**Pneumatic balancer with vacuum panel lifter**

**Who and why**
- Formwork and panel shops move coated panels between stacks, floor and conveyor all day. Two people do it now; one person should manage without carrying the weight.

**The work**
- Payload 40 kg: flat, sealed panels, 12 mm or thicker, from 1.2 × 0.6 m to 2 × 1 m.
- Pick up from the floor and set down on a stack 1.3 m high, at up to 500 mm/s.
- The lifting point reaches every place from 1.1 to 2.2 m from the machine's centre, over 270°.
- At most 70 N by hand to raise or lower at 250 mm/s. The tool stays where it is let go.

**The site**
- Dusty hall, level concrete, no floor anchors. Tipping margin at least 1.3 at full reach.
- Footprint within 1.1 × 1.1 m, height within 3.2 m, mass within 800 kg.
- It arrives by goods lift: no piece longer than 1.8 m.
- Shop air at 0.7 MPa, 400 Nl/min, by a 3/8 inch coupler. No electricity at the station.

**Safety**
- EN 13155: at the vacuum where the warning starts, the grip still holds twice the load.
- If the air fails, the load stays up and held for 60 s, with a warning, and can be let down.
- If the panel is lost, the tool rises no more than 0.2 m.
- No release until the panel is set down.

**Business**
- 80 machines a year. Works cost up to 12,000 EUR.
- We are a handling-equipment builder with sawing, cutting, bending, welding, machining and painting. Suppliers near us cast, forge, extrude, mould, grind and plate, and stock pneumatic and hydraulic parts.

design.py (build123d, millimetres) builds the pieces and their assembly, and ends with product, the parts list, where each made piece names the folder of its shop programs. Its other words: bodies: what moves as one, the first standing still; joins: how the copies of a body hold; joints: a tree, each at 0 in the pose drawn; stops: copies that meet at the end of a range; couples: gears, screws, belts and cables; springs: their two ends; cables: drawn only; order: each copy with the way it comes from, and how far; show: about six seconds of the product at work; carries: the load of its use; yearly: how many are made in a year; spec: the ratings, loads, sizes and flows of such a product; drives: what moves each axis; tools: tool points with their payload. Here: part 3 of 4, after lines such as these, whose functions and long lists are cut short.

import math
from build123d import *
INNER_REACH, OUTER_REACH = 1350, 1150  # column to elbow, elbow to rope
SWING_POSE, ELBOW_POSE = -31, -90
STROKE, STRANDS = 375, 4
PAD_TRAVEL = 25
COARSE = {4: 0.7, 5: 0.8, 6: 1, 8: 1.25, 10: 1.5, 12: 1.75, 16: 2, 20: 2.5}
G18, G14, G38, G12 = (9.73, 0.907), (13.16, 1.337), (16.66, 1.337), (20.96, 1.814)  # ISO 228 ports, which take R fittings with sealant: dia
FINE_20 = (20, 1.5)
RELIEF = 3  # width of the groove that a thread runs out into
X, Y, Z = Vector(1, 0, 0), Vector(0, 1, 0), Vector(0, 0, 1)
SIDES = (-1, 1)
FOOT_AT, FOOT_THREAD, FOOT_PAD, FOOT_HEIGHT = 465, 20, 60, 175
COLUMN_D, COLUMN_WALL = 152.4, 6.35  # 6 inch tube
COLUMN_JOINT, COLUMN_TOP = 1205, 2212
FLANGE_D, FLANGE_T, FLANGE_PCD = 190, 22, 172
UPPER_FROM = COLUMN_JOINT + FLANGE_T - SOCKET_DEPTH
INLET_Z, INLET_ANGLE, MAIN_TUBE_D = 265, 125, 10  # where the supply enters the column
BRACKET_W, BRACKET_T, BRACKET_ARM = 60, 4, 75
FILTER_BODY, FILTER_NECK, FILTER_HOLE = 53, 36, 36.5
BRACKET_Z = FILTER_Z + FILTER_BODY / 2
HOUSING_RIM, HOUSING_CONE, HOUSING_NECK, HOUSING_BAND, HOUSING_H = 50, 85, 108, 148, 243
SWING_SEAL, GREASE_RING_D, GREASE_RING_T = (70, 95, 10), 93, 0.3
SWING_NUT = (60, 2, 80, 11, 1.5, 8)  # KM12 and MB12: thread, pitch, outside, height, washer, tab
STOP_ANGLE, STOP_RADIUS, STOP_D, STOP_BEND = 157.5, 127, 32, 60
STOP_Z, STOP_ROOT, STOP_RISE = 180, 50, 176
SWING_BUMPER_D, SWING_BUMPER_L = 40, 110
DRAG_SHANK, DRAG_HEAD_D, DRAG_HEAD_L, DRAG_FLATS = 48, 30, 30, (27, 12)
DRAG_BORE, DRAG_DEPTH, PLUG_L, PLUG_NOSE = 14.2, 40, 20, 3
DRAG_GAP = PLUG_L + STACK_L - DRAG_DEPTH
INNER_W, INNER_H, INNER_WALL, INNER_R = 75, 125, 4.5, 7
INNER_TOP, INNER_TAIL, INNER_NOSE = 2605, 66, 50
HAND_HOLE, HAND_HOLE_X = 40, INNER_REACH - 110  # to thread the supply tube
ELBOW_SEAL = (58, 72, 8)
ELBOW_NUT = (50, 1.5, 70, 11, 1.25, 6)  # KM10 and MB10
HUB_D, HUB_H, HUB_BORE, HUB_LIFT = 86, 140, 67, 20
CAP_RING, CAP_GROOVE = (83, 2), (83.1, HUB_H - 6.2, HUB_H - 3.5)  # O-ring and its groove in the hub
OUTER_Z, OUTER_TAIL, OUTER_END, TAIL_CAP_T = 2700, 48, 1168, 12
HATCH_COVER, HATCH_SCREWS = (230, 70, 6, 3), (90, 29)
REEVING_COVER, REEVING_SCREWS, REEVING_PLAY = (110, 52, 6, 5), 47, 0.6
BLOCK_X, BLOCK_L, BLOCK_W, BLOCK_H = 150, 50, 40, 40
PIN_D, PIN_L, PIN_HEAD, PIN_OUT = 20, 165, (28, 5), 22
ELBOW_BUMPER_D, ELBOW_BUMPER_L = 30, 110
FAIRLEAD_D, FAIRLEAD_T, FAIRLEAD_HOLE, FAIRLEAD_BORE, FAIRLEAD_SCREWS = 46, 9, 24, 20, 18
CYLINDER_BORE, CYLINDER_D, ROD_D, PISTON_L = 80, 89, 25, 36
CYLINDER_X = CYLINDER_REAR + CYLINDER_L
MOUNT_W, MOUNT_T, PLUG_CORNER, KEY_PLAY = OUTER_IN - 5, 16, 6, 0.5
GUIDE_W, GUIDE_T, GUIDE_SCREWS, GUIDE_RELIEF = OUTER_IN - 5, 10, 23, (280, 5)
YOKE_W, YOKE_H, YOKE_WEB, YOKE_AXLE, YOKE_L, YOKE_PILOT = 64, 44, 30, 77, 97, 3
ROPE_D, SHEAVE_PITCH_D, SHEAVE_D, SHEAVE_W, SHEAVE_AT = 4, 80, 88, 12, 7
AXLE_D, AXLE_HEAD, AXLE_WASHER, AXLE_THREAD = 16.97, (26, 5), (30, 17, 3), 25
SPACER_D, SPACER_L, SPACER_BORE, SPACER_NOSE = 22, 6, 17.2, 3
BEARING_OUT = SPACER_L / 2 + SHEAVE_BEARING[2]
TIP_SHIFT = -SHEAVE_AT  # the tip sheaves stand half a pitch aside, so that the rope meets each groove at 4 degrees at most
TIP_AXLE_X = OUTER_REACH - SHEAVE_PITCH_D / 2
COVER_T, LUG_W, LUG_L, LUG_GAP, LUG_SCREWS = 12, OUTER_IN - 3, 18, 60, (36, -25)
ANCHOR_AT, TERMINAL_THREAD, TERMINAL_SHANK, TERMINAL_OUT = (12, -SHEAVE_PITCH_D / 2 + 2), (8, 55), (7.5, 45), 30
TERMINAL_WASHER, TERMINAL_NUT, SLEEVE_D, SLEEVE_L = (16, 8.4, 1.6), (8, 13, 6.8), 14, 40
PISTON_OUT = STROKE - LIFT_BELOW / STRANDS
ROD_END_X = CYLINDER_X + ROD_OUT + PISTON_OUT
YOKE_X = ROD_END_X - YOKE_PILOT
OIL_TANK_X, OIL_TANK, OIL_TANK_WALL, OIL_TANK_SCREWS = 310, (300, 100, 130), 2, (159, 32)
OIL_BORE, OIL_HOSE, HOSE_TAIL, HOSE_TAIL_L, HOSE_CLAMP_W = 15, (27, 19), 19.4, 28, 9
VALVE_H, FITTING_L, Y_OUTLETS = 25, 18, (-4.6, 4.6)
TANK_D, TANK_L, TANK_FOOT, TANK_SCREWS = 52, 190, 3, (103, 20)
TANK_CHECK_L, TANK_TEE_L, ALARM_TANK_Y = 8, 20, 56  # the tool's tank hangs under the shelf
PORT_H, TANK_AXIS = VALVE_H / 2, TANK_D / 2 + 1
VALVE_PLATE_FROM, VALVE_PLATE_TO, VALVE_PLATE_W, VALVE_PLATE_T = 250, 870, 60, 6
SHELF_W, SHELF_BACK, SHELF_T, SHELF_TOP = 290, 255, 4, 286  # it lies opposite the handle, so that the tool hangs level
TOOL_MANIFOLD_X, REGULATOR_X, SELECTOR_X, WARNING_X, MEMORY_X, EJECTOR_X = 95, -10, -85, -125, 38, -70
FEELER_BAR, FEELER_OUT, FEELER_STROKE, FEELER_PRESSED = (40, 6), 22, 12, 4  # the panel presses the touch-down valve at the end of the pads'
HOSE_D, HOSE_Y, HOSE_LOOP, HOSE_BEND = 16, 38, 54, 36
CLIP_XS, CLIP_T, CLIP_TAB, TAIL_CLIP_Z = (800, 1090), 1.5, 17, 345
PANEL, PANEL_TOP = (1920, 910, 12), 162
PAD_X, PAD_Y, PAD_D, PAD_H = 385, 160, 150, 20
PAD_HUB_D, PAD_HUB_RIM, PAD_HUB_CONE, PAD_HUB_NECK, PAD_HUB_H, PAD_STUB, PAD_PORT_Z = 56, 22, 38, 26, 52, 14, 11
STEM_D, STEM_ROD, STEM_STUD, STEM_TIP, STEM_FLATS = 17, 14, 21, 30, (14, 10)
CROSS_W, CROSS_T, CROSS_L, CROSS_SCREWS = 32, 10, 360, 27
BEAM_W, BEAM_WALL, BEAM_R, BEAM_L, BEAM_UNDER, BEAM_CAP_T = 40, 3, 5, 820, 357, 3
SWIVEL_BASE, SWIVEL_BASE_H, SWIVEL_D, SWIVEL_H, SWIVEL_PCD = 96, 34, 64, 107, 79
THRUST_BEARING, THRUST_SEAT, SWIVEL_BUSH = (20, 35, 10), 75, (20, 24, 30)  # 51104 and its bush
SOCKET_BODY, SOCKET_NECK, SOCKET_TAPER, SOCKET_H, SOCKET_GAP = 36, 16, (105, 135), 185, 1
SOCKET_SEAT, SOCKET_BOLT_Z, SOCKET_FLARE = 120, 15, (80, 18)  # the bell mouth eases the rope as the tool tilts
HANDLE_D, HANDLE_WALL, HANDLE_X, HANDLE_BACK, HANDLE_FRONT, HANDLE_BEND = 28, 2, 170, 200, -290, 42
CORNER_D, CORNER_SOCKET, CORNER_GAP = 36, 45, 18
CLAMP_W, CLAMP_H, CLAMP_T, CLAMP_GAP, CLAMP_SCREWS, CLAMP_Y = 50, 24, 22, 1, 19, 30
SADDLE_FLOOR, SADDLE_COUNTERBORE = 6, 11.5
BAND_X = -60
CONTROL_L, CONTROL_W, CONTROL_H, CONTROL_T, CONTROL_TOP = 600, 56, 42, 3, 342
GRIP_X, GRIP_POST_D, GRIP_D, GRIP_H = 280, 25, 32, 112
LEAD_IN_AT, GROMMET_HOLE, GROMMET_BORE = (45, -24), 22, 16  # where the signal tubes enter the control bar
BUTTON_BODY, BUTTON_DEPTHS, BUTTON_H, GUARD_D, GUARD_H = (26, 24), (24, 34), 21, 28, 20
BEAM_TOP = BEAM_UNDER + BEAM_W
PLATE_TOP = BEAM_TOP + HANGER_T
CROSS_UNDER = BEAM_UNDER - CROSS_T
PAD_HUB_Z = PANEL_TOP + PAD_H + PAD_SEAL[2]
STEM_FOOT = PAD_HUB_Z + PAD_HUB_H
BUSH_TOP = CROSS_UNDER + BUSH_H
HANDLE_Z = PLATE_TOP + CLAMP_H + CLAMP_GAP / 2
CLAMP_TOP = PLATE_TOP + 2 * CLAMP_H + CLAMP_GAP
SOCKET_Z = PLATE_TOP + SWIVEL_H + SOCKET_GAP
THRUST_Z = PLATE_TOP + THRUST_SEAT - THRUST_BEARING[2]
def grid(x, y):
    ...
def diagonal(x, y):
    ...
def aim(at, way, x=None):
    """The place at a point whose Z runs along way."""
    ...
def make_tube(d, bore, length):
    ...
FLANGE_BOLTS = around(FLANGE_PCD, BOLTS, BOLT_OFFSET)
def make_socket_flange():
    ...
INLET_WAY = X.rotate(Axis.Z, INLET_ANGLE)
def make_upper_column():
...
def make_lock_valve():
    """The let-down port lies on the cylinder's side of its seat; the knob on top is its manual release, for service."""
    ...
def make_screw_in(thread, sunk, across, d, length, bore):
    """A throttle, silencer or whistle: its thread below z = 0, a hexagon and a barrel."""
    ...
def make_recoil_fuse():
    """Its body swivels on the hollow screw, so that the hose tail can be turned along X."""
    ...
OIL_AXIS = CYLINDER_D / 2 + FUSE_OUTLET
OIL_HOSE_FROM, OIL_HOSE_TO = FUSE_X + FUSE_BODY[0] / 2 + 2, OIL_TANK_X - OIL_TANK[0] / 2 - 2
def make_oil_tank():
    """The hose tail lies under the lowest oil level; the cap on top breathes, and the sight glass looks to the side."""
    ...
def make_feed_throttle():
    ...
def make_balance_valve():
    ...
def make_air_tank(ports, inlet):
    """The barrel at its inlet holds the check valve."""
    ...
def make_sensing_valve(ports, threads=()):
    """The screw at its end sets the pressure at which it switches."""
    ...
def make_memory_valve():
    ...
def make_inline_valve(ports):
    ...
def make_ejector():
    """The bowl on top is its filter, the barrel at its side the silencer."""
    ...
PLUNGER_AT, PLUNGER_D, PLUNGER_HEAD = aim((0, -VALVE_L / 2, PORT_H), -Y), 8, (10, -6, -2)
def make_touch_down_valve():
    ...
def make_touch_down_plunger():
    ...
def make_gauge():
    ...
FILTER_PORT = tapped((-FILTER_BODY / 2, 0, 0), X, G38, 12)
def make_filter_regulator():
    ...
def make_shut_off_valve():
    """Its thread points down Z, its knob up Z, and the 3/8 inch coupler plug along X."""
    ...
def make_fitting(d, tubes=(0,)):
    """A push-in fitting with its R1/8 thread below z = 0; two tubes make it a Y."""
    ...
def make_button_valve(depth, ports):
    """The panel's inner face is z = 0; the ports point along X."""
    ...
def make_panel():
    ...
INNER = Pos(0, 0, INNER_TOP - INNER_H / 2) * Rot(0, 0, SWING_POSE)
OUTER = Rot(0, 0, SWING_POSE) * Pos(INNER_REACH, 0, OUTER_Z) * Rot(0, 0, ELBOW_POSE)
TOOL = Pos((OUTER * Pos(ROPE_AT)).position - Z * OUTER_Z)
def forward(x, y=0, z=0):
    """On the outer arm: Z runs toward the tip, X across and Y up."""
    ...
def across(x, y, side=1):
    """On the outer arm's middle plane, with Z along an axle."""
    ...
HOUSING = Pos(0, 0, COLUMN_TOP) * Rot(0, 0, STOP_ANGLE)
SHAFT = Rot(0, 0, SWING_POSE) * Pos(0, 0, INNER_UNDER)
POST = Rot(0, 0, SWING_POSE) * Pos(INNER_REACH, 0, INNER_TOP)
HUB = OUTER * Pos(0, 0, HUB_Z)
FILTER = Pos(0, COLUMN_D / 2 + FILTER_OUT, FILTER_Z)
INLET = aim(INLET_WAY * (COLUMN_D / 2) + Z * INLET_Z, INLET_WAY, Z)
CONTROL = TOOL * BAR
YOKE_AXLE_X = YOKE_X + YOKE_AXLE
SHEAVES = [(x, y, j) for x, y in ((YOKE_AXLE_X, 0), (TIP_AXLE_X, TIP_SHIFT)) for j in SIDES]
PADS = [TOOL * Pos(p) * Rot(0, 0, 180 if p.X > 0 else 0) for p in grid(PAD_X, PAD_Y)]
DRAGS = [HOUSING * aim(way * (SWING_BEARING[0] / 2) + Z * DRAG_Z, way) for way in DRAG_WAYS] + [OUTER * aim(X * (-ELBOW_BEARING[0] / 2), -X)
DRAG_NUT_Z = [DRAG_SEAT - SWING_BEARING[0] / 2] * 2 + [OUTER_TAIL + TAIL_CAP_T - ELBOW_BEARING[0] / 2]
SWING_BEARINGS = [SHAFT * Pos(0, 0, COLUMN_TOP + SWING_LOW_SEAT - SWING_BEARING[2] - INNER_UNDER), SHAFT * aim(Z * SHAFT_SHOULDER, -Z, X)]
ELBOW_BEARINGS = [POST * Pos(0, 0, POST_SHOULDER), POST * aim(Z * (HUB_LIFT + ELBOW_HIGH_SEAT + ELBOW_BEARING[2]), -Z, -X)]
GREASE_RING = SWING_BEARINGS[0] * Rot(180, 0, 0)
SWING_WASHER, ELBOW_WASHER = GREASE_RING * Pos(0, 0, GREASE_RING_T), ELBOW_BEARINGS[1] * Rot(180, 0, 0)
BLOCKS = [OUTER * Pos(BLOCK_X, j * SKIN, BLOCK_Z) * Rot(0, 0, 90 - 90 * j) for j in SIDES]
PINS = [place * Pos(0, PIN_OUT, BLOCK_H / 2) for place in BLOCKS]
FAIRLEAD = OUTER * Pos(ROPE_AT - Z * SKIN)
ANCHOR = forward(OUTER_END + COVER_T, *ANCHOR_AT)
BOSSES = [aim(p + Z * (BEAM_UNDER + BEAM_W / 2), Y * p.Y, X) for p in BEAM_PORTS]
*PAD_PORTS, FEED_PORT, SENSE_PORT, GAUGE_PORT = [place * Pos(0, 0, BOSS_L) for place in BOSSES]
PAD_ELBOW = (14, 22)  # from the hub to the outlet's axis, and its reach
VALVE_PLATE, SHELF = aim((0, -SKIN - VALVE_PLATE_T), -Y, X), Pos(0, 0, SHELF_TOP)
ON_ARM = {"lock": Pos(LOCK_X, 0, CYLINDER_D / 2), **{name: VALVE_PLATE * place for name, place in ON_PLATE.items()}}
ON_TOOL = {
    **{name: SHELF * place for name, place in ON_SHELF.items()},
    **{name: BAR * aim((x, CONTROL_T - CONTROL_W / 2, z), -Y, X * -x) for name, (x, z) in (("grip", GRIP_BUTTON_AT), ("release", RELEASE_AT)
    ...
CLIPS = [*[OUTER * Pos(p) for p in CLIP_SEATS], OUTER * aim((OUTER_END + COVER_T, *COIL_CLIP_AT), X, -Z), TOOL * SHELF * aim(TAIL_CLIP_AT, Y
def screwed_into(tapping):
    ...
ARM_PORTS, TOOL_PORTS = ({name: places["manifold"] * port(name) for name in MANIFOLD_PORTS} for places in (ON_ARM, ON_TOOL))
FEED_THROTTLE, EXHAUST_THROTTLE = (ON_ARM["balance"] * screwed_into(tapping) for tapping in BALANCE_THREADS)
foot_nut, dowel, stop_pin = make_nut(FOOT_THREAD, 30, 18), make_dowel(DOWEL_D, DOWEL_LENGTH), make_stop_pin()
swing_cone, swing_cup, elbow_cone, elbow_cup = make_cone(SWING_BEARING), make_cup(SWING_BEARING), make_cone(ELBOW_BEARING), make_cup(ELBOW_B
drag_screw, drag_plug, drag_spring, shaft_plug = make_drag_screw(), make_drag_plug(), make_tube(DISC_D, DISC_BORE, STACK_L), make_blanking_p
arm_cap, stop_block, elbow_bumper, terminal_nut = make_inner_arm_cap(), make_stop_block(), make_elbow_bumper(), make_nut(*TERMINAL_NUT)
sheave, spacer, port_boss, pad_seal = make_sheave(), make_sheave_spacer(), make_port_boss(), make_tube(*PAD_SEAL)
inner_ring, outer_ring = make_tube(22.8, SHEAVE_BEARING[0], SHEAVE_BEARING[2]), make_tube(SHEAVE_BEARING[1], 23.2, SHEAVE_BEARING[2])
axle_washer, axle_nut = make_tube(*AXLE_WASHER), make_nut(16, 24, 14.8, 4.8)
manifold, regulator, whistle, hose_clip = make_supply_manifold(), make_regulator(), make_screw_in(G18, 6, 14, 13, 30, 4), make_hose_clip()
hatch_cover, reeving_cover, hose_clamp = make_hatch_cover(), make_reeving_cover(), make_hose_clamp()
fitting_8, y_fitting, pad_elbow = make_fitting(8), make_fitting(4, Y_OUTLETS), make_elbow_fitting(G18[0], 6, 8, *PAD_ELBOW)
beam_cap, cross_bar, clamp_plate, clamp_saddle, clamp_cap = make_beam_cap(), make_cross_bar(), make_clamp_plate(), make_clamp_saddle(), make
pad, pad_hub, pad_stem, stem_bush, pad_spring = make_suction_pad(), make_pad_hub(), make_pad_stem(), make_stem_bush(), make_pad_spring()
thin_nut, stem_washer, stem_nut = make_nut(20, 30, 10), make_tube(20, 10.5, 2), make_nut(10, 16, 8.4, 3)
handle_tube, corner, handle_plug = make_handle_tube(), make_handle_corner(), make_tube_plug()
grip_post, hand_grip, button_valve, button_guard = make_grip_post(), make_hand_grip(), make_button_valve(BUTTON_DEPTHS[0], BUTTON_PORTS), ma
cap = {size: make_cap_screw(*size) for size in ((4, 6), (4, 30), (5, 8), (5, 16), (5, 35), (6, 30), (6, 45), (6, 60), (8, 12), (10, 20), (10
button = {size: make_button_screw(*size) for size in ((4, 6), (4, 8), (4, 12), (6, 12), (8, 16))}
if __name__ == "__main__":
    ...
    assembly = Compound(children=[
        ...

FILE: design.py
        Pos(0, 0, COLUMN_JOINT) * make_socket_flange(),  # Socket flange-1
        Pos(0, 0, UPPER_FROM) * make_upper_column(),  # Upper column-1
        *[aim(p + Z * (z - FLANGE_T), -Z) * cap[10, 40] for z in (COLUMN_JOINT, COLUMN_TOP) for p in FLANGE_BOLTS],  # Flange screw
        Pos(0, 0, BRACKET_Z) * make_filter_bracket(),  # Filter bracket-1
        FILTER * make_filter_regulator(),  # Filter regulator-1
        FILTER * Pos(0, 0, FILTER_BODY / 2 + BRACKET_T) * make_tube(FILTER_NECK + 10, FILTER_NECK, 8),  # Filter ring nut-1
        FILTER * aim(X * (-FILTER_BODY / 2), -X, Y) * make_shut_off_valve(),  # Shut-off valve-1
        INLET * make_gland(),  # Inlet gland-1
        HOUSING * make_swing_housing(),  # Swing housing-1
        HOUSING * Pos(STOP_ROOT, 0, STOP_Z) * make_stop_post(),  # Stop post-1
        HOUSING * Pos(STOP_RADIUS, 0, STOP_Z + STOP_RISE - SWING_BUMPER_L) * make_swing_bumper(),  # Swing bumper-1
        *[place * swing_cup for place in SWING_BEARINGS],  # Swing bearing cup
        *[place * swing_cone for place in SWING_BEARINGS],  # Swing bearing cone
        HOUSING * Pos(0, 0, HOUSING_H - SWING_SEAL[2]) * make_lip_seal(*SWING_SEAL),  # Swing seal-1
        GREASE_RING * make_grease_ring(),  # Grease ring-1
        SWING_WASHER * make_tab_washer(SWING_NUT),  # Swing tab washer-1
        SWING_WASHER * Pos(0, 0, SWING_NUT[4]) * make_lock_nut(SWING_NUT),  # Swing lock nut-1
        *[place * drag_plug for place in DRAGS],  # Drag plug
        *[place * Pos(0, 0, PLUG_L) * drag_spring for place in DRAGS],  # Drag spring
        *[place * Pos(0, 0, DRAG_GAP) * drag_screw for place in DRAGS],  # Drag screw
        *[place * Pos(0, 0, z) * thin_nut for place, z in zip(DRAGS, DRAG_NUT_Z)],  # Drag nut
        INNER * make_inner_arm(),  # Inner arm-1
        *[INNER * aim(X * x, X * x, Y) * arm_cap for x in (-INNER_TAIL, INNER_REACH + INNER_NOSE)],  # Inner arm cap
        SHAFT * make_swing_shaft(),  # Swing shaft-1
        *[place * shaft_plug for place in (SHAFT * Pos(0, 0, SHAFT_TOP), POST * aim(Z * POST_FOOT, -Z))],  # Shaft plug
        INNER * Pos(HAND_HOLE_X, 0, INNER_H / 2) * make_blanking_plug(HAND_HOLE, [INNER_WALL]),  # Hand hole plug-1
        POST * make_elbow_post(),  # Elbow post-1
        *[place * elbow_cone for place in ELBOW_BEARINGS],  # Elbow bearing cone
        *[place * elbow_cup for place in ELBOW_BEARINGS],  # Elbow bearing cup
        HUB * aim(Z * ELBOW_SEAL[2], -Z) * make_lip_seal(*ELBOW_SEAL),  # Elbow seal-1
        ELBOW_WASHER * make_tab_washer(ELBOW_NUT),  # Elbow tab washer-1
        ELBOW_WASHER * Pos(0, 0, ELBOW_NUT[4]) * make_lock_nut(ELBOW_NUT),  # Elbow lock nut-1
        HUB * make_elbow_hub(),  # Elbow hub-1
        HUB * Pos(0, 0, HUB_H) * make_hub_cap(),  # Hub cap-1
        HUB * Pos(0, 0, sum(CAP_GROOVE[1:]) / 2) * make_o_ring(*CAP_RING),  # Cap ring-1
        OUTER * make_outer_arm(),  # Outer arm-1
        forward(-OUTER_TAIL - TAIL_CAP_T) * make_tail_cap(),  # Tail cap-1
        *[place * stop_block for place in BLOCKS],  # Stop block
        *[place * stop_pin for place in PINS],  # Stop pin
        *[place * Pos(0, 0, -PIN_L) * elbow_bumper for place in PINS],  # Elbow bumper
        forward(CYLINDER_X) * make_lift_cylinder(),  # Lift cylinder-1
        forward(ROD_END_X) * make_piston_rod(),  # Piston rod-1
        forward(CYLINDER_X) * make_cylinder_flange(),  # Cylinder flange-1
        *[forward(CYLINDER_X + MOUNT_T - MOUNT_COUNTERBORE[1]) * Pos(p) * cap[10, 20] for p in CYLINDER_SCREWS],  # Cylinder screw
        *[OUTER * aim(X * MOUNT_X + way * (MOUNT_W / 2), way) * cap[8, 12] for way in MOUNT_WAYS],  # Mount screw
        OUTER * ON_ARM["lock"] * make_lock_valve(),  # Lock valve-1
        OUTER * Pos(FUSE_X, 0, CYLINDER_D / 2) * make_recoil_fuse(),  # Recoil fuse-1
        forward(OIL_HOSE_FROM, 0, OIL_AXIS) * make_tube(*OIL_HOSE, OIL_HOSE_TO - OIL_HOSE_FROM),  # Oil hose-1
        *[OUTER * aim((x, 0, OIL_AXIS), X, Z) * hose_clamp for x in (OIL_HOSE_FROM + HOSE_CLAMP_W, OIL_HOSE_TO - 2 * HOSE_CLAMP_W)],  # Hose clamp
        OUTER * Pos(OIL_TANK_X, 0, SKIN) * make_oil_tank(),  # Oil tank-1
        *[OUTER * Pos(p + Z * TANK_FOOT) * button[4, 8] for p in OIL_TANK_SEATS],  # Oil tank screw
        OUTER * Pos(YOKE_X, 0, 0) * make_yoke(),  # Yoke-1

        forward(YOKE_X + YOKE_WEB - YOKE_COUNTERBORE[1]) * cap[12, 40],  # Rod screw-1
        OUTER * aim(X * YOKE_X, -X, Y) * make_guide_plate(),  # Guide plate-1
        *[OUTER * aim((YOKE_X - GUIDE_T + GUIDE_COUNTERBORE[1], j * GUIDE_SCREWS, 0), -X) * cap[5, 16] for j in SIDES],  # Guide screw
        *[across(x, y + j * SHEAVE_AT, j) * sheave for x, y, j in SHEAVES],  # Sheave
        *[across(x, y + j * SPACER_L / 2, j) * outer_ring for x, y, j in SHEAVES],  # Sheave bearing outer ring
        *[across(x, y + j * SPACER_L / 2, j) * inner_ring for x, y, j in SHEAVES],  # Sheave bearing inner ring
        *[across(x, y) * spacer for x, y in ((YOKE_AXLE_X, -BEARING_OUT - SPACER_L), (YOKE_AXLE_X, -SPACER_L / 2), (YOKE_AXLE_X, BEARING_OUT), (TIP_AXLE_X, TIP_SHIFT - SPACER_L / 2))],  # Sheave spacer
        across(TIP_AXLE_X, TIP_SHIFT + BEARING_OUT) * make_tip_spacer(),  # Tip spacer-1
        across(YOKE_AXLE_X, YOKE_W / 2, -1) * make_yoke_axle(),  # Yoke axle-1
        OUTER * aim((YOKE_AXLE_X, -YOKE_W / 2 - 0.12, 0), -Y, -Z) * make_e_clip(),  # Axle clip-1
        across(TIP_AXLE_X, -SKIN) * make_tip_axle(),  # Tip axle-1
        across(TIP_AXLE_X, SKIN) * axle_washer,  # Axle washer-1
        across(TIP_AXLE_X, SKIN + AXLE_WASHER[2]) * axle_nut,  # Axle nut-1
        forward(OUTER_END) * make_end_cover(),  # End cover-1
        *[OUTER * aim(X * COVER_KEY_X + way * (LUG_W / 2) + aside, way) * cap[5, 8] for way, aside in COVER_KEYS],  # End cover screw
        ANCHOR * Pos(0, 0, TERMINAL_OUT) * make_rope_terminal(),  # Rope terminal-1
        ANCHOR * make_tube(*TERMINAL_WASHER),  # Terminal washer-1
        *[ANCHOR * Pos(0, 0, z) * terminal_nut for z in (-COVER_T - TERMINAL_NUT[2], TERMINAL_WASHER[2], TERMINAL_WASHER[2] + TERMINAL_NUT[2])],  # Terminal nut
        TOOL * Pos(0, 0, SOCKET_Z + SOCKET_SEAT - SLEEVE_L) * make_rope_stop(),  # Rope sleeve-1
        FAIRLEAD * make_fairlead(),  # Fairlead-1
        *[FAIRLEAD * aim(p - Z * FAIRLEAD_T, -Z) * button[4, 12] for p in FAIRLEAD_SEATS],  # Fairlead screw
        *[OUTER * place * hatch_cover for place in HATCHES],  # Hatch cover
        *[OUTER * place * Pos(p + Z * HATCH_COVER[3]) * cap[4, 6] for place in HATCHES for p in HATCH_SEATS],  # Hatch screw
        *[OUTER * place * reeving_cover for place in REEVING_WINDOWS],  # Reeving cover
        *[OUTER * place * Pos(p + Z * REEVING_COVER[3]) * button[4, 8] for place in REEVING_WINDOWS for p in REEVING_SEATS],  # Reeving cover screw
        OUTER * VALVE_PLATE * make_valve_plate(),  # Valve plate-1
        *[place * manifold for place in (OUTER * ON_ARM["manifold"], TOOL * ON_TOOL["manifold"])],  # Supply manifold
        OUTER * ARM_PORTS["in"] * make_fitting(MAIN_TUBE_D),  # Supply fitting-1
        *[OUTER * ARM_PORTS[name] * fitting_8 for name in ("out", "left")],  # Tube fitting
        *[TOOL * place * fitting_8 for place in (TOOL_PORTS["in"], TOOL_PORTS["out"], *PAD_PORTS, FEED_PORT)],  # Tube fitting
        *[place * y_fitting for place in (OUTER * ARM_PORTS["right"], TOOL * TOOL_PORTS["left"], TOOL * SENSE_PORT, TOOL * TOOL_PORTS["right"])],  # Y fitting
        OUTER * ON_ARM["balance"] * make_balance_valve(),  # Balance valve-1
        OUTER * FEED_THROTTLE * make_feed_throttle(),  # Feed throttle-1
        OUTER * EXHAUST_THROTTLE * make_screw_in(G14, 8, 16, 14, 28, 4),  # Exhaust throttle-1
        OUTER * ON_ARM["tank"] * make_air_tank(TANK_PORTS, TANK_CHECK_L),  # Reserve tank-1
        TOOL * ON_TOOL["alarm tank"] * make_air_tank(ALARM_TANK_PORTS, TANK_CHECK_L + TANK_TEE_L),  # Alarm tank-1
        *[place * Pos(p + Z * TANK_FOOT) * button[4, 8] for place in (OUTER * ON_ARM["tank"], TOOL * ON_TOOL["alarm tank"]) for p in diagonal(*TANK_SCREWS)],  # Tank screw
        OUTER * ON_ARM["sensor"] * make_sensing_valve(SENSOR_PORTS, SENSOR_THREADS),  # Supply sensing valve-1
        *[place * whistle for place in (OUTER * ON_ARM["sensor"] * screwed_into(*SENSOR_THREADS), TOOL * ON_TOOL["warning"] * screwed_into(*WARNING_THREADS))],  # Whistle
        *[place * Pos(p + Z * VALVE_H) * cap[4, 30] for place, seats in ((OUTER * VALVE_PLATE, PLATE_SEATS), (TOOL * SHELF, SHELF_SEATS), (TOOL * ON_TOOL["feeler"], FEELER_SEATS)) for p in seats],  # Valve screw
        *[place * hose_clip for place in CLIPS],  # Hose clip
        *[place * Pos(0, 0, CLIP_T) * button[4, 6] for place in CLIPS],  # Clip screw
        TOOL * Pos(0, 0, SOCKET_Z) * make_rope_socket(),  # Rope socket-1
        TOOL * aim((-SOCKET_BODY / 2, 0, SOCKET_Z + SOCKET_BOLT_Z), -X) * cap[6, 45],  # Socket bolt-1
        TOOL * aim((SOCKET_BODY / 2, 0, SOCKET_Z + SOCKET_BOLT_Z), X) * make_nut(6, 10, 5.2, 1.8),  # Socket nut-1
        TOOL * Pos(0, 0, THRUST_Z) * make_swivel_spindle(),  # Swivel spindle-1
        TOOL * Pos(0, 0, THRUST_Z) * make_tube(THRUST_BEARING[1] - 0.2, THRUST_BEARING[0], 6.5),  # Thrust bearing shaft washer-1
        TOOL * Pos(0, 0, THRUST_Z + 6.5) * make_tube(THRUST_BEARING[1], THRUST_BEARING[0] + 1, THRUST_BEARING[2] - 6.5),  # Thrust bearing housing washer-1
        TOOL * Pos(0, 0, PLATE_TOP + SWIVEL_H - SWIVEL_BUSH[2]) * make_tube(SWIVEL_BUSH[1], SWIVEL_BUSH[0] + 0.02, SWIVEL_BUSH[2]),  # Swivel bush-1
        TOOL * Pos(0, 0, PLATE_TOP) * make_swivel_housing(),  # Swivel housing-1
        *[TOOL * Pos(p + Z * (PLATE_TOP + SWIVEL_BASE_H - SWIVEL_COUNTERBORE[1])) * cap[6, 30] for p in SWIVEL_SCREWS],  # Swivel screw
        TOOL * Pos(0, 0, BEAM_UNDER + BEAM_W / 2) * make_main_beam(),  # Main beam-1
        *[TOOL * aim((i * BEAM_L / 2, 0, BEAM_UNDER + BEAM_W / 2), X * i, Y) * beam_cap for i in SIDES],  # Beam cap
        *[TOOL * place * port_boss for place in BOSSES],  # Port boss
        TOOL * Pos(0, 0, BEAM_TOP) * make_hanger_plate(),  # Hanger plate-1
        TOOL * GAUGE_PORT * make_gauge(),  # Vacuum gauge-1
        TOOL * SHELF * make_valve_shelf(),  # Valve shelf-1
        TOOL * ON_TOOL["load"] * regulator,  # Load regulator-1
        TOOL * ON_TOOL["preset"] * regulator,  # Preset regulator-1
        TOOL * ON_TOOL["selector"] * make_sensing_valve(SELECTOR_PORTS),  # Vacuum sensing valve-1
        TOOL * ON_TOOL["warning"] * make_sensing_valve(WARNING_PORTS, WARNING_THREADS),  # Warning valve-1
        TOOL * ON_TOOL["memory"] * make_memory_valve(),  # Memory valve-1
        TOOL * ON_TOOL["ejector"] * make_ejector(),  # Ejector-1
        TOOL * ON_TOOL["blow-off"] * make_inline_valve(BLOW_OFF_PORTS),  # Blow-off valve-1
        TOOL * ON_TOOL["arming"] * make_inline_valve(ARMING_PORTS),  # Arming valve-1
        TOOL * ON_TOOL["feeler"] * make_feeler_bracket(),  # Feeler bracket-1
        TOOL * ON_TOOL["feeler"] * make_touch_down_valve(),  # Touch-down valve-1
        TOOL * ON_TOOL["feeler"] * PLUNGER_AT * make_touch_down_plunger(),  # Touch-down plunger-1
        *[TOOL * Pos(i * PAD_X, 0, CROSS_UNDER) * cross_bar for i in SIDES],  # Cross bar
        *[TOOL * Pos(i * PAD_X, 0, BEAM_TOP) * clamp_plate for i in SIDES],  # Clamp plate
        *[TOOL * Pos(p + Z * (BEAM_TOP + CROSS_T)) * cap[6, 60] for p in grid(PAD_X, CROSS_SCREWS)],  # Cross bar screw
        *[place * Pos(0, 0, CROSS_UNDER) * stem_bush for place in PADS],  # Stem bush
        *[place * Pos(0, 0, BEAM_UNDER) * thin_nut for place in PADS],  # Bush nut
        *[place * Pos(0, 0, STEM_FOOT) * pad_stem for place in PADS],  # Pad stem
        *[place * Pos(0, 0, STEM_FOOT) * pad_spring for place in PADS],  # Pad spring
        *[place * Pos(0, 0, BUSH_TOP) * stem_washer for place in PADS],  # Stem washer
        *[place * Pos(0, 0, BUSH_TOP + 2) * stem_nut for place in PADS],  # Stem nut
        *[place * Pos(0, 0, PAD_HUB_Z) * pad_hub for place in PADS],  # Pad hub
        *[place * Pos(0, 0, PANEL_TOP + PAD_H) * pad_seal for place in PADS],  # Pad seal
        *[place * aim((PAD_HUB_D / 2, 0, PAD_HUB_Z + PAD_PORT_Z), X, Z) * pad_elbow for place in PADS],  # Pad elbow
        *[place * Pos(0, 0, PANEL_TOP) * pad for place in PADS],  # Suction pad
        *[TOOL * aim(p + Y * (CLAMP_T / 2) + Z * PLATE_TOP, -Y, X) * clamp_saddle for p in CLAMPS],  # Clamp saddle
        *[TOOL * Pos(p + Z * (PLATE_TOP + SADDLE_FLOOR)) * button[6, 12] for p in CLAMPS],  # Saddle screw
        *[TOOL * aim(p - Y * (CLAMP_T / 2) + Z * CLAMP_TOP, Y, X) * clamp_cap for p in CLAMPS],  # Clamp cap
        *[TOOL * Pos(p + Z * CLAMP_TOP) * cap[5, 35] for p in CLAMP_SEATS],  # Clamp screw
        *[TOOL * Pos(i * HANDLE_X, HANDLE_BACK - CORNER_GAP, HANDLE_Z) * Rot(0, 0, -90) * handle_tube for i in SIDES],  # Handle tube
        TOOL * aim((-CROSS_TUBE_L / 2, HANDLE_BACK, HANDLE_Z), X) * make_cross_tube(),  # Cross tube-1
        TOOL * aim((BAND_X, HANDLE_BACK, HANDLE_Z), X) * make_tube(HANDLE_D + 6, HANDLE_D, 20),  # Tube collar-1
        *[TOOL * aim((i * HANDLE_X, HANDLE_BACK, HANDLE_Z), Z * i, X * -i) * corner for i in SIDES],  # Handle corner
        *[CONTROL * Pos(i * HANDLE_X, 0, 0) * handle_plug for i in SIDES],  # Tube plug
        CONTROL * make_control_bar(),  # Control bar-1
        *[CONTROL * aim(p - Z * CONTROL_T, -Z) * button[8, 16] for p in CONTROL_SCREWS],  # Control bar screw
        *[CONTROL * Pos(i * GRIP_X, 0, 0) * grip_post for i in SIDES],  # Grip post
        *[CONTROL * Pos(i * GRIP_X, 0, 0) * hand_grip for i in SIDES],  # Hand grip
        *[TOOL * ON_TOOL[name] * button_valve for name in ("grip", "release")],  # Button valve
        TOOL * ON_TOOL["lowering"] * make_button_valve(BUTTON_DEPTHS[1], LOWERING_PORTS),  # Lowering valve-1
        TOOL * ON_TOOL["grip"] * Pos(0, 0, CONTROL_T) * make_nut(16, 24, 8),  # Button nut-1
        *[TOOL * ON_TOOL[name] * Pos(0, 0, CONTROL_T) * button_guard for name in ("release", "lowering")],  # Button guard
        CONTROL * aim((LEAD_IN_AT[0], CONTROL_W / 2, LEAD_IN_AT[1]), -Y) * make_grommet(CONTROL_T),  # Tube grommet-1
        TOOL * Pos(0, 0, PANEL_TOP) * make_panel(),  # Panel-1
    ])


# ================================================================ product
def copies(name, *numbers):
    return [f"{name}-{n}" for n in numbers]


def first(name, last, start=1):
    return copies(name, *range(start, last + 1))


def one(*names):
    return [f"{name}-1" for name in names]


def spot(place, *point):
    return list((place * Pos(*point)).position)


def way_of(place, direction):
    return list((place * Pos(direction)).position - place.position)


def made(material, finish, **more):
    return dict(material=material, finish=finish, **more)


def bought(name, finish=None, material=None, grams=None, **more):
    return {key: value for key, value in dict(bought=name, finish=finish, material=material, grams=grams, **more).items() if value is not None}


def thread(male, size, start, end):
    d, pitch = size if isinstance(size, tuple) else (size, COARSE[size])
    return {"male": male, "d": d, "pitch": pitch, "from": list(Vector(start)), "to": list(Vector(end))}


def threads_of(holes):
    return [thread(False, (h["tap"], h["pitch"]), h["at"], Vector(h["at"]) + Vector(h["along"]) * h["tap_depth"]) for h in holes if "tap" in h]


def stud(size, length):
    return [thread(True, size, Z * 0, Z * -length)]


S235, S355, FREE_CUTTING = "mild steel S235", "structural steel S355", "free-cutting steel 11SMnPb30"
C45, ALLOY_STEEL, STAINLESS, SPRING_STEEL = "steel C45", "alloy steel 42CrMo4", "stainless steel 303", "spring steel"
ALUMINIUM, SHEET_ALUMINIUM, BRASS, ACETAL = "aluminium 6061-T6", "aluminium 5052-H32", "brass C360", "acetal (POM)"
BLUE, YELLOW, BLACK, GREY_RUBBER = "#3f65ad paint", "#e6cf1e paint", "black paint", "#77756c plastic"
ZINC, BLACKENED, BRIGHT, VALVE_GREY = "zinc steel", "blackened steel", "aluminium", "light grey paint"

MADE = {
    "Deck plate": made(S235, BLUE),
    "Base bar": made(S235, BLUE),
    "Foot flange": made(S235, BLUE),
    "Lower column": made(S235, BLUE),
    "Column flange": made(S235, BLUE),
    "Socket flange": made(S235, BLUE),
    "Upper column": made(S235, BLUE),
    "Filter bracket": made(S235, BLUE),
    "Swing housing": made(S355, BLUE, threads=threads_of(HOUSING_HOLES)),
    "Stop post": made(S355, BLUE),
    "Swing bumper": made("rubber NBR", GREY_RUBBER),
    "Drag plug": made(BRASS, "brass"),
    "Drag screw": made(FREE_CUTTING, BLACKENED, threads=[thread(True, FINE_20, Z * 0, Z * (DRAG_SHANK - RELIEF))]),
    "Inner arm": made(S355, BLUE),
    "Inner arm cap": made(S235, BLUE),
    "Swing shaft": made(S355, BLUE),
    "Elbow post": made(S355, BLUE),
    "Elbow hub": made(S355, BLUE, threads=threads_of(HUB_HOLES)),
    "Hub cap": made(ACETAL, "black plastic"),
    "Outer arm": made(S355, BLUE),
    "Tail cap": made(S235, BLUE, threads=threads_of(TAIL_CAP_HOLES)),
    "Fairlead": made(ACETAL, "black plastic"),
    "Stop block": made(S235, BLUE),
    "Stop pin": made(ALLOY_STEEL, BLACKENED),
    "Elbow bumper": made("rubber NBR", GREY_RUBBER),
    "Cylinder flange": made(ALUMINIUM, BRIGHT),
    "Yoke": made(ALUMINIUM, BRIGHT),
    "Guide plate": made(ACETAL, "white plastic"),
    "Sheave": made(C45, BLACKENED),
    "Sheave spacer": made(FREE_CUTTING, BLACKENED),
    "Tip spacer": made(FREE_CUTTING, BLACKENED),
    "Yoke axle": made(C45, BLACKENED),
    "Tip axle": made(C45, BLACKENED),
    "End cover": made(ALUMINIUM, BLUE),
    "Hatch cover": made(S235, BLUE),
    "Valve plate": made(S235, BLUE),
    "Supply manifold": made(ALUMINIUM, BRIGHT),
    "Feeler bracket": made(S235, YELLOW),
    "Rope socket": made(C45, BLACKENED),
    "Swivel spindle": made(ALLOY_STEEL, BLACKENED),
    "Swivel housing": made(ALUMINIUM, BLACK),
    "Main beam": made(S235, YELLOW),
    "Beam cap": made(S235, YELLOW),
    "Port boss": made(S235, YELLOW),
    "Hanger plate": made(S235, YELLOW),
    "Valve shelf": made(S235, YELLOW),
    "Cross bar": made(S235, BLACKENED),
    "Clamp plate": made(S235, YELLOW),
    "Stem bush": made(BRASS, "nickel"),
    "Pad stem": made(STAINLESS, "stainless steel", threads=[thread(True, 12, Z * -RELIEF, Z * -STEM_STUD)]),
    "Pad spring": made(SPRING_STEEL, BLACKENED),
    "Pad hub": made(ALUMINIUM, BRIGHT, threads=threads_of([PAD_HUB_TAP])),
    "Clamp saddle": made(ALUMINIUM, BRIGHT),
    "Clamp cap": made(ALUMINIUM, BRIGHT),
    "Handle tube": made(S235, BLACK),
    "Tube plug": made(S235, BLACK),
    "Cross tube": made(S235, BLACK),
    "Control bar": made(SHEET_ALUMINIUM, YELLOW),
    "Grip post": made(ALUMINIUM, BRIGHT),
    "Reeving cover": made(ALUMINIUM, BLUE),
}

CYLINDER_NAME = "low-friction air-over-oil cylinder 80 x 375, 1 MPa, PTFE piston seal, female rod end"
SWING_BEARING_NAME, ELBOW_BEARING_NAME = "tapered roller bearing 32012X", "tapered roller bearing 32910"
THRUST_NAME, FEELER_NAME = "thrust ball bearing 51104", f"3/2 plunger valve, normally closed, spring return, 6 N, opens at 2 mm, {FEELER_STROKE} mm stroke with its overtravel"
DARK_GREY = "#3a3c40 plastic"
BOUGHT = {
    "Levelling foot": bought("levelling foot M20 x 160, pad 60", ZINC, "steel", 580, threads=[thread(True, FOOT_THREAD, Z * FOOT_HEIGHT, Z * 26)]),
    "Foot nut": bought("ISO4032 M20"),
    "Base dowel": bought("ISO2338 10x30"),
    "Base screw": bought("ISO4762 M12x40", BLACKENED),
    "Flange screw": bought("ISO4762 M10x40", ZINC),
    "Filter regulator": bought("filter regulator G3/8, 5 micron, 0.05 to 0.7 MPa, with gauge", VALVE_GREY, "aluminium", 450, threads=[*threads_of([FILTER_PORT]), thread(True, (FILTER_NECK, 1.5), Z * (FILTER_BODY / 2 + 14), Z * (FILTER_BODY / 2))]),
    "Filter ring nut": bought("panel ring nut M36 x 1.5", "black plastic", "PA6", 6, threads=[thread(False, (FILTER_NECK, 1.5), Z * 0, Z * 8)]),
    "Shut-off valve": bought("manual 3/2 hand valve R3/8 with knob and 3/8 inch coupler plug", "black plastic", "aluminium", 190, threads=stud(G38, 10)),
    "Inlet gland": bought("cable gland M20 x 1.5 for 10 mm tube", "black plastic", "PA6", 12, threads=stud(FINE_20, 9)),
    "Swing bearing cup": bought(SWING_BEARING_NAME, "steel", "steel", 210),
    "Swing bearing cone": bought(SWING_BEARING_NAME, "steel", "steel", 380),
    "Swing seal": bought("lip seal 70 x 95 x 10", "black rubber", "rubber NBR", 45),
    "Grease ring": bought("Nilos ring for 32012X", ZINC, "steel", 12),
    "Swing tab washer": bought("tab washer MB12", "steel", "steel", 25),
    "Swing lock nut": bought("bearing lock nut KM12", BLACKENED, "steel", 170, threads=[thread(False, SWING_NUT[:2], Z * 0, Z * SWING_NUT[3])]),
    "Drag spring": bought("disc spring stack, 14 x 2 DIN 2093 A14, 26.6 long when free", BLACKENED, SPRING_STEEL, 20),
    "Drag nut": bought("ISO4035 M20x1.5", BLACKENED),
    "Shaft plug": bought("ribbed blanking plug 22", "#3f65ad plastic", "TPE", 5),
    "Hand hole plug": bought("barbed blanking plug 40", "#3f65ad plastic", "TPE", 10),
    "Cap ring": bought("ORING 83x2", material="rubber NBR"),
    "Elbow bearing cone": bought(ELBOW_BEARING_NAME, "steel", "steel", 125),
    "Elbow bearing cup": bought(ELBOW_BEARING_NAME, "steel", "steel", 65),
    "Elbow seal": bought("lip seal 58 x 72 x 8", "black rubber", "rubber NBR", 20),
    "Elbow tab washer": bought("tab washer MB10", "steel", "steel", 16),
    "Elbow lock nut": bought("bearing lock nut KM10", BLACKENED, "steel", 140, threads=[thread(False, ELBOW_NUT[:2], Z * 0, Z * ELBOW_NUT[3])]),
    "Lift cylinder": bought(CYLINDER_NAME, BRIGHT, "aluminium", 2600, threads=threads_of(CYLINDER_THREADS)),
    "Piston rod": bought(CYLINDER_NAME, "chrome", "steel", 2100, threads=threads_of([ROD_THREAD])),
    "Cylinder screw": bought("ISO4762 M10x20"),
    "Mount screw": bought("ISO4762 M8x12", BLACKENED),
    "Lock valve": bought("pilot-operated check valve R3/8 with flow fuse, manual release, and a 4 mm cylinder port behind a 1.2 mm orifice", "nickel", "brass", 150, threads=stud(G38, 10)),
    "Recoil fuse": bought("excess-flow valve R1/2 for oil, 19 mm hose tail, shuts at 50 l/min and 15 kPa outward, resets by its bleed", "nickel", "brass", 260, threads=stud(G12, 10)),
    "Oil hose": bought("oil hose 19 x 27", "black rubber", "rubber NBR", 25),
    "Hose clamp": bought("worm-drive hose clamp 20 to 32", "stainless steel", "stainless steel 304", 17),
    "Oil tank": bought("oil tank 3.5 l with baffle, breather, sight glass and 19 mm hose tail, holding 3.1 l of ISO VG 10", BLUE, "aluminium", 3600),
    "Oil tank screw": bought("ISO7380 M4x8"),
    "Rod screw": bought("ISO4762 M12x40"),
    "Guide screw": bought("ISO4762 M5x16"),
    "Sheave bearing outer ring": bought("BEARING 6003"),
    "Sheave bearing inner ring": bought("BEARING 6003"),
    "Axle clip": bought("DIN6799 12"),
    "Axle washer": bought("ISO7089 M16"),
    "Axle nut": bought("ISO7040 M16"),
    "End cover screw": bought("ISO4762 M5x8"),
    "Rope terminal": bought("swaged threaded terminal M8 on 4 mm wire rope 6 x 19, 90% of its strength", "stainless steel", "stainless steel 316", 32, threads=stud(*TERMINAL_THREAD)),
    "Terminal washer": bought("ISO7089 M8"),
    "Terminal nut": bought("ISO4032 M8"),
    "Rope sleeve": bought("swageless cone stop 14 x 40 for 4 mm wire rope 6 x 19, 90% of its strength", "stainless steel", "stainless steel 316", 40),
    "Fairlead screw": bought("ISO7380 M4x12"),
    "Hatch screw": bought("ISO4762 M4x6", BLACKENED),
    "Reeving cover screw": bought("ISO7380 M4x8"),
    "Valve screw": bought("ISO4762 M4x30"),
    "Balance valve": bought("air-piloted precision relieving regulator G1/4, 0.01 to 0.8 MPa, 1 : 1", DARK_GREY, "aluminium", 300, threads=threads_of(BALANCE_THREADS)),
    "Feed throttle": bought("needle throttle R1/4 with lock nut, for 8 mm tube", "nickel", "brass", 35, threads=stud(G14, 8)),
    "Exhaust throttle": bought("exhaust throttle R1/4 with silencer and lock nut", "brass", "brass", 25, threads=stud(G14, 8)),
    "Reserve tank": bought("air reservoir 0.35 l, 1 MPa, with feet and inlet check valve", DARK_GREY, "stainless steel 304", 520),
    "Alarm tank": bought("air reservoir 0.35 l, 1 MPa, with feet, inlet check valve and a tee ahead of it", DARK_GREY, "stainless steel 304", 530),
    "Tank screw": bought("ISO7380 M4x8"),
    "Supply sensing valve": bought("5/2 pressure sequence valve, adjustable 0.2 to 0.8 MPa", DARK_GREY, "aluminium", 130, threads=threads_of(SENSOR_THREADS)),
    "Whistle": bought("air whistle R1/8, 90 dB", "brass", "brass", 20, threads=stud(G18, 6)),
    "Supply fitting": bought("push-in fitting R1/8 with sealant for 10 mm tube", "nickel", "brass", 16, threads=stud(G18, 6)),
    "Y fitting": bought("push-in Y fitting R1/8 with sealant for two 4 mm tubes", "black plastic", "PBT", 12, threads=stud(G18, 6)),
    "Tube fitting": bought("push-in fitting R1/8 with sealant for 8 mm tube", "nickel", "brass", 12, threads=stud(G18, 6)),
    "Hose clip": bought("P-clip 16", "white plastic", "PA6", 2),
    "Clip screw": bought("ISO7380 M4x6"),
    "Socket bolt": bought("ISO4762 M6x45", BLACKENED),
    "Socket nut": bought("ISO7040 M6"),
    "Thrust bearing shaft washer": bought(THRUST_NAME, "steel", "steel", 24),
    "Thrust bearing housing washer": bought(THRUST_NAME, "steel", "steel", 14),
    "Swivel bush": bought("sintered bronze bush 20 x 24 x 30", "bronze", "sintered bronze", 28),
    "Swivel screw": bought("ISO4762 M6x30", BLACKENED),
    "Vacuum gauge": bought("vacuum gauge 40, R1/8 at the back, with a red range and a mark at -81 kPa", "white plastic", "ABS", 60, threads=stud(G18, 6)),
    "Load regulator": bought("precision relieving regulator 0.01 to 0.6 MPa with locking knob, 4 mm ports", "black plastic", "aluminium", 140),
    "Preset regulator": bought("precision relieving regulator 0.005 to 0.4 MPa with locking knob, 4 mm ports", "black plastic", "aluminium", 140),
    "Vacuum sensing valve": bought("3/2 vacuum-piloted selector valve, adjustable -20 to -80 kPa", VALVE_GREY, "aluminium", 120),
    "Warning valve": bought("3/2 vacuum-piloted poppet valve, normally open, adjustable -20 to -80 kPa", VALVE_GREY, "aluminium", 120, threads=threads_of(WARNING_THREADS)),
    "Memory valve": bought("5/2 valve with two air pilots and a detent, 0.1 MPa to switch, 8 mm ports", VALVE_GREY, "aluminium", 110),
    "Ejector": bought("vacuum ejector, reaches -85 kPa, uses 100 Nl/min, with filter, check valve, blow-off port and silencer", VALVE_GREY, "aluminium", 180),
    "Blow-off valve": bought("2/2 air-piloted poppet valve, normally closed, vacuum-tight, with needle throttle, 4 mm ports", VALVE_GREY, "aluminium", 90),
    "Arming valve": bought("3/2 valve with two air pilots and a detent, soft seals, 0.1 MPa to switch, 4 mm ports", VALVE_GREY, "aluminium", 90),
    "Touch-down valve": bought(FEELER_NAME, VALVE_GREY, "aluminium", 90),
    "Touch-down plunger": bought(FEELER_NAME, "white plastic", ACETAL, 2),
    "Cross bar screw": bought("ISO4762 M6x60", BLACKENED),
    "Bush nut": bought("ISO4035 M20x1.5"),
    "Stem washer": bought("ISO7089 M10"),
    "Stem nut": bought("ISO7040 M10"),
    "Pad elbow": bought("push-in elbow R1/8 with sealant for 8 mm tube", "black plastic", "PBT", 14, threads=stud(G18, 6)),
    "Suction pad": bought("flat suction pad 150, NBR on an aluminium plate, G1/2", "#2b2b2d plastic", "aluminium", 380, threads=[thread(False, G12, Z * PAD_H, Z * 5)]),
    "Pad seal": bought("hard sealing washer for G1/2, 26 x 21 x 1.5", "white plastic", "PA6", 1),
    "Saddle screw": bought("ISO7380 M6x12"),
    "Clamp screw": bought("ISO4762 M5x35"),
    "Tube collar": bought("spring clip for 28 mm tube", ZINC, "steel", 20),
    "Handle corner": bought("corner joint for 28 mm tube", "black plastic", "ASA", 45),
    "Control bar screw": bought("ISO7380 M8x16"),
    "Hand grip": bought("hand grip 25 x 115", "black rubber", "rubber", 55),
    "Button valve": bought("3/2 push-button valve, panel mounted, 4 mm ports", "black plastic", "aluminium", 45, threads=[thread(True, (16, 1), Z * 12, Z * 0)]),
    "Lowering valve": bought("push button with three 3/2 poppet valves, one of them normally open, panel mounted, 4 mm ports", "black plastic", "aluminium", 80, threads=[thread(True, (16, 1), Z * 12, Z * 0)]),
    "Button nut": bought("ISO4035 M16x1"),
    "Button guard": bought("guard collar for a 16 mm push button, M16 x 1", BRIGHT, "aluminium", 14, threads=[thread(False, (16, 1), Z * 0, Z * 8)]),
    "Tube grommet": bought("grommet 22 x 16, panel 3", "black rubber", "rubber", 2),
    "Panel": bought("coated plywood form panel, 12 mm", "#e3a226 paint", "plywood", 12500, prop=True),
}

SHEAVE_BODIES = ["second yoke sheave", "first yoke sheave", "exit sheave", "return sheave"]
BODIES = {
    "column": one("Deck plate"),
    "inner arm": [
        *one("Inner arm", "Swing shaft", "Grease ring", "Swing tab washer", "Swing lock nut", "Elbow post", "Elbow tab washer", "Elbow lock nut", "Hand hole plug"),
        *first("Inner arm cap", 2), *first("Shaft plug", 2), *first("Swing bearing cone", 2), *first("Elbow bearing cone", 2),
    ],

    "outer arm": [
        *one("Outer arm", "Elbow hub", "Hub cap", "Cap ring", "Elbow seal", "Tail cap", "Lift cylinder", "Cylinder flange", "Lock valve", "Tip axle", "Tip spacer", "Axle washer", "Axle nut"),
        *one("Recoil fuse", "End cover", "Rope terminal", "Terminal washer", "Fairlead", "Oil hose", "Oil tank", "Valve plate", "Supply manifold", "Supply fitting", "Y fitting"),
        *one("Balance valve", "Feed throttle", "Exhaust throttle", "Reserve tank", "Supply sensing valve", "Whistle"),
        "Drag plug-3", "Drag spring-3", "Drag screw-3", "Drag nut-3", "Sheave spacer-4", *first("Elbow bearing cup", 2), *first("Stop block", 2),
        *first("Stop pin", 2), *first("Elbow bumper", 2), *first("Cylinder screw", 4), *first("Mount screw", 4), *copies("Sheave bearing inner ring", 3, 4),
        *first("Fairlead screw", 2), *first("End cover screw", 4), *first("Terminal nut", 3), *first("Hatch cover", 2), *first("Hatch screw", 12), *first("Valve screw", 6),
        *first("Reeving cover", 2), *first("Reeving cover screw", 4), *first("Hose clamp", 2), *first("Oil tank screw", 4),
        *first("Tube fitting", 2), *first("Tank screw", 2), *first("Hose clip", 3), *first("Clip screw", 3),
    ],
    "piston": [*one("Piston rod", "Yoke", "Rod screw", "Guide plate", "Yoke axle", "Axle clip"), *first("Guide screw", 2), *first("Sheave spacer", 3), *first("Sheave bearing inner ring", 2)],
    **{name: [f"Sheave-{n}", f"Sheave bearing outer ring-{n}"] for n, name in enumerate(SHEAVE_BODIES, 1)},
    "hook": one("Rope socket", "Socket bolt", "Socket nut", "Swivel spindle", "Thrust bearing shaft washer", "Rope sleeve"),
    "tool": [
        *one("Thrust bearing housing washer", "Swivel bush", "Swivel housing", "Main beam", "Hanger plate", "Valve shelf", "Feeler bracket", "Vacuum gauge", "Ejector"),
        *one("Load regulator", "Preset regulator", "Vacuum sensing valve", "Warning valve", "Memory valve", "Touch-down valve", "Blow-off valve", "Arming valve", "Alarm tank"),
        *one("Cross tube", "Tube collar", "Control bar", "Tube grommet", "Lowering valve", "Button nut"), "Supply manifold-2", "Whistle-2", "Hose clip-4", "Clip screw-4",
        *first("Swivel screw", 4), *first("Beam cap", 2), *first("Port boss", 7), *first("Valve screw", 26, 7), *first("Y fitting", 4, 2), *first("Tank screw", 4, 3),
        *first("Tube fitting", 9, 3), *first("Cross bar", 2), *first("Clamp plate", 2), *first("Cross bar screw", 4),
        *first("Stem bush", 4), *first("Bush nut", 4), *first("Pad spring", 4), *first("Clamp saddle", 4), *first("Saddle screw", 4), *first("Clamp cap", 4), *first("Clamp screw", 8),
        *first("Handle tube", 2), *first("Handle corner", 2), *first("Tube plug", 2), *first("Control bar screw", 4), *first("Grip post", 2), *first("Hand grip", 2),
        *first("Button valve", 2), *first("Button guard", 2),
    ],
    "feeler": one("Touch-down plunger"),
    "pads": [*[copy for name in ("Pad stem", "Stem washer", "Stem nut", "Pad hub", "Pad seal", "Pad elbow", "Suction pad") for copy in first(name, 4)], "Panel-1"],
}


def joined(how, base, *others):
    return [[other, base, how] for other in others]


# All welds are MIG fillets.
JOINS = [
    *joined("weld", "Deck plate-1", *first("Base bar", 6)),
    *joined("press", "Deck plate-1", *first("Base dowel", 2)),
    *joined("weld", "Lower column-1", "Foot flange-1", "Column flange-1", "Filter bracket-1"),
    *joined("weld", "Upper column-1", "Socket flange-1", "Column flange-2"),
    *joined("weld", "Swing housing-1", "Stop post-1"),
    *joined("glue", "Stop post-1", "Swing bumper-1"),
    *joined("press", "Swing housing-1", *first("Swing bearing cup", 2), "Swing seal-1"),
    *joined("weld", "Inner arm-1", "Swing shaft-1", "Elbow post-1", *first("Inner arm cap", 2)),
    *joined("press", "Swing shaft-1", "Shaft plug-1"),
    *joined("press", "Elbow post-1", "Shaft plug-2"),
    *joined("snap", "Inner arm-1", "Hand hole plug-1"),
    *joined("weld", "Outer arm-1", "Elbow hub-1", "Tail cap-1", "Valve plate-1", *first("Stop block", 2)),
    *joined("press", "Elbow hub-1", *first("Elbow bearing cup", 2), "Elbow seal-1"),
    *joined("press", "Cap ring-1", "Elbow hub-1", "Hub cap-1"),
    *[[f"Stop pin-{n}", f"Stop block-{n}", "press"] for n in (1, 2)],
    *[[f"Elbow bumper-{n}", f"Stop pin-{n}", "glue"] for n in (1, 2)],
    *[[f"Sheave bearing outer ring-{n}", f"Sheave-{n}", "press"] for n in (1, 2, 3, 4)],
    *joined("press", "Oil hose-1", "Recoil fuse-1", "Oil tank-1"),
    *joined("clamp", "Oil hose-1", *first("Hose clamp", 2)),
    *joined("press", "Swivel housing-1", "Swivel bush-1"),
    *joined("weld", "Main beam-1", "Hanger plate-1", "Valve shelf-1", "Feeler bracket-1", *first("Beam cap", 2), *first("Port boss", 7)),
    *[[f"Clamp cap-{n}", f"Handle tube-{(n + 1) // 2}", "clamp"] for n in (1, 2, 3, 4)],
    *[[tube, f"Handle corner-{n}", "glue"] for n in (1, 2) for tube in ("Cross tube-1", f"Handle tube-{n}")],
    *joined("clamp", "Cross tube-1", "Tube collar-1"),
    *[[f"Tube plug-{n}", f"Handle tube-{n}", "weld"] for n in (1, 2)],
    *[[f"Hand grip-{n}", f"Grip post-{n}", "press"] for n in (1, 2)],
]

# The stops' half angles follow from the arm's width and the bumpers.
SWING_HALF = 180 - math.degrees(math.asin((INNER_W + SWING_BUMPER_D) / 2 / STOP_RADIUS))
PIN_PLACE = Vector(BLOCK_X, SKIN + PIN_OUT)
ELBOW_HALF = 180 - PIN_PLACE.get_angle(X) - math.degrees(math.asin((INNER_W + ELBOW_BUMPER_D) / 2 / PIN_PLACE.length))
SWING_RANGE = [round(STOP_ANGLE - 180 + i * SWING_HALF - SWING_POSE, 1) for i in SIDES]
ELBOW_RANGE = [round(i * ELBOW_HALF - ELBOW_POSE, 1) for i in SIDES]
PISTON_RANGE = [PISTON_OUT - STROKE, PISTON_OUT]
UP, DOWN = [0, 0, 1], [0, 0, -1]
AHEAD, BEHIND, LEFT, RIGHT = (way_of(OUTER, d) for d in (X, -X, Y, -Y))
JOINTS = [
    {"name": "swing", "type": "hinge", "on": "column", "moves": "inner arm", "at": spot(SHAFT, 0, 0, SHAFT_SHOULDER), "axis": UP, "range": SWING_RANGE, "holds_by": ["Drag plug-1", "Swing shaft-1"]},
    {"name": "elbow", "type": "hinge", "on": "inner arm", "moves": "outer arm", "at": spot(OUTER, 0, 0, 0), "axis": UP, "range": ELBOW_RANGE, "holds_by": ["Drag plug-3", "Elbow post-1"], "after": {"lift": -600, "tool turn": -45}},
    {"name": "piston", "type": "slide", "on": "outer arm", "moves": "piston", "at": spot(OUTER, CYLINDER_X, 0, 0), "axis": BEHIND, "range": PISTON_RANGE},
    *[{"name": name, "type": "hinge", "on": "piston" if x == YOKE_AXLE_X else "outer arm", "moves": name, "at": spot(OUTER, x, y + j * SHEAVE_AT, 0), "axis": LEFT} for name, (x, y, j) in zip(SHEAVE_BODIES, SHEAVES)],
    {"name": "lift", "type": "cord", "on": "outer arm", "moves": "hook", "at": spot(OUTER, ROPE_AT - Z * SKIN), "axis": DOWN, "range": [-STRANDS * v for v in PISTON_RANGE[::-1]]},
    # The swivel has no stop; the coiled hose allows about a turn each way
    {"name": "tool turn", "type": "hinge", "on": "hook", "moves": "tool", "at": spot(TOOL, 0, 0, THRUST_Z), "axis": UP},
    {"name": "pad float", "type": "slide", "on": "tool", "moves": "pads", "at": spot(PADS[0], 0, 0, BEAM_UNDER), "axis": UP, "range": [0, PAD_TRAVEL], "after": {"feeler": FEELER_PRESSED}},
    {"name": "feeler", "type": "slide", "on": "tool", "moves": "feeler", "at": spot(TOOL * ON_TOOL["feeler"] * PLUNGER_AT, 0, 0, 0), "axis": UP, "range": [0, FEELER_STROKE], "holds_by": "load"},
]
STOPS = [
    *[{"joint": "swing", "at": end, "between": ["Inner arm-1", "Swing bumper-1"]} for end in SWING_RANGE],
    *[{"joint": "elbow", "at": end, "between": [bumper, "Inner arm-1"]} for end, bumper in zip(ELBOW_RANGE, first("Elbow bumper", 2))],
    *[{"joint": "piston", "at": end, "between": ["Piston rod-1", "Lift cylinder-1"]} for end in PISTON_RANGE],
    {"joint": "pad float", "at": 0, "between": ["Stem washer-1", "Stem bush-1"]},
    {"joint": "pad float", "at": PAD_TRAVEL, "between": ["Pad stem-1", "Stem bush-1"]},
    *[{"joint": "feeler", "at": end, "between": one("Touch-down plunger", "Touch-down valve")} for end in (0, FEELER_STROKE)],
]


def run(body, place, radius, *corners):
    """Points along straight runs between these corners, with a bend of that radius at each."""
    corners = [Vector(c) for c in corners]
    ways = [(b - a).normalized() for a, b in zip(corners, corners[1:])]
    marks = [(corners[0], ways[0])]
    for corner, before, after in zip(corners[1:], ways, ways[1:]):
        half = math.radians(before.get_angle(after) / 2)
        lead, crown = radius * math.tan(half), corner + (after - before).normalized() * radius * (1 / math.cos(half) - 1)
        marks += [(corner - before * lead, before), (crown, (before + after).normalized()), (corner + after * lead, after)]
    marks.append((corners[-1], ways[-1]))
    kept = [mark for mark, last in zip(marks, [None, *marks]) if last is None or (mark[0] - last[0]).length > 0.5]
    return [[body, spot(place, point), way_of(place, way)] for point, way in kept]


def cable(d, finish, *runs):
    return {"d": d, "finish": finish, "through": [point for part in runs for point in part]}


def wrap(x, y, *angles):
    """The rope's way round a sheave; 0 is its top and the angle runs toward the tip."""
    body = "piston" if x == YOKE_AXLE_X else "outer arm"
    return [[body, spot(OUTER, Vector(x, y) + (Z * (SHEAVE_PITCH_D / 2 + 0.1)).rotate(Axis.Y, a)), way_of(OUTER, X.rotate(Axis.Y, a))] for a in angles]


ROPE_WAY = [
    *run("outer arm", ANCHOR * Pos(0, 0, TERMINAL_OUT - TERMINAL_THREAD[1]), 0, Z * 0, Z * -TERMINAL_SHANK[1]),
    *wrap(YOKE_AXLE_X, SHEAVE_AT, 180, 225, 270, 315, 360),
    *wrap(TIP_AXLE_X, TIP_SHIFT + SHEAVE_AT, 0, 45, 90, 135, 180),
    *wrap(YOKE_AXLE_X, -SHEAVE_AT, 180, 225, 270, 315, 360),
    *wrap(TIP_AXLE_X, TIP_SHIFT - SHEAVE_AT, 0, 45, 90),
    ["outer arm", spot(OUTER, ROPE_AT - Z * SKIN), DOWN],
    *run("hook", TOOL, 0, Z * (SOCKET_Z + SOCKET_H), Z * (SOCKET_Z + SOCKET_SEAT - SLEEVE_L)),
]

WORLD = Location()
FILTER_OUTLET = FILTER.position + X * (FILTER_BODY / 2 + FITTING_L)
INLET_BEND = INLET_WAY * (COLUMN_D / 2 + 66) + Z * INLET_Z
HOSE_X, HOSE_Z = OUTER_END + COVER_T + CLIP_T + HOSE_D / 2, SKIN + CLIP_T + HOSE_D / 2
TAIL_X, TAIL_Y = TOOL_MANIFOLD_X, TAIL_CLIP_AT.Y + CLIP_T + HOSE_D / 2
PAD_OUTLET_Z = PAD_HUB_Z + PAD_PORT_Z + PAD_ELBOW[1]
PLATE_Y, SUPPLY_OVER_ARM, PILOT_OVER_ARM, OVER_TANK = -SKIN - VALVE_PLATE_T - PORT_H, 115, 104, 40  # where the tubes run along the arm
CROSSING_X, CROSSING_L = 550, 100  # and where they cross it, ahead of oil tank and lock valve
ARCH_Z, ROUND_SHELF = SHELF_TOP + 54, SHELF_W / 2 + 15  # where they run over the shelf, and round its ends
PILOT_LANE, FEED_LANE, SELECTOR_LANE, GRIP_LANE = Vector(54, 0, ARCH_Z - 24), Vector(62, 0, ARCH_Z - 15), Vector(-40, 0, ARCH_Z), Vector(MEMORY_X, 0, ARCH_Z + 8)  # and under the beam
RELEASE_LANE = Vector(54, 0, ARCH_Z - 9)
GROMMET_LANES = {
    "selector": (-3.7, 2.1), "pilot": (-3.7, -2.1), "grip": (0, 4.2), "release feed": (0, 0), "let-down": (0, -4.2), "release": (3.7, 2.1), "grip feed": (3.7, -2.1),
}
UNIT_PORTS = {
    "lock": LOCK_PORTS, "balance": BALANCE_PORTS, "tank": TANK_PORTS, "sensor": SENSOR_PORTS, "load": REGULATOR_PORTS, "preset": REGULATOR_PORTS,
    "selector": SELECTOR_PORTS, "warning": WARNING_PORTS, "memory": MEMORY_PORTS, "ejector": EJECTOR_PORTS, "feeler": FEELER_PORTS,
    "grip": BUTTON_PORTS, "release": BUTTON_PORTS, "lowering": LOWERING_PORTS, "blow-off": BLOW_OFF_PORTS, "arming": ARMING_PORTS, "alarm tank": ALARM_TANK_PORTS,
}


def mouth(unit, name):
    """A valve's port, in the frame of the arm or of the tool."""
    return ({**ON_ARM, **ON_TOOL}[unit] * Pos(UNIT_PORTS[unit][name][0])).position


def outlet(fitting, x=0):
    return (fitting * Pos(x, 0, FITTING_L)).position
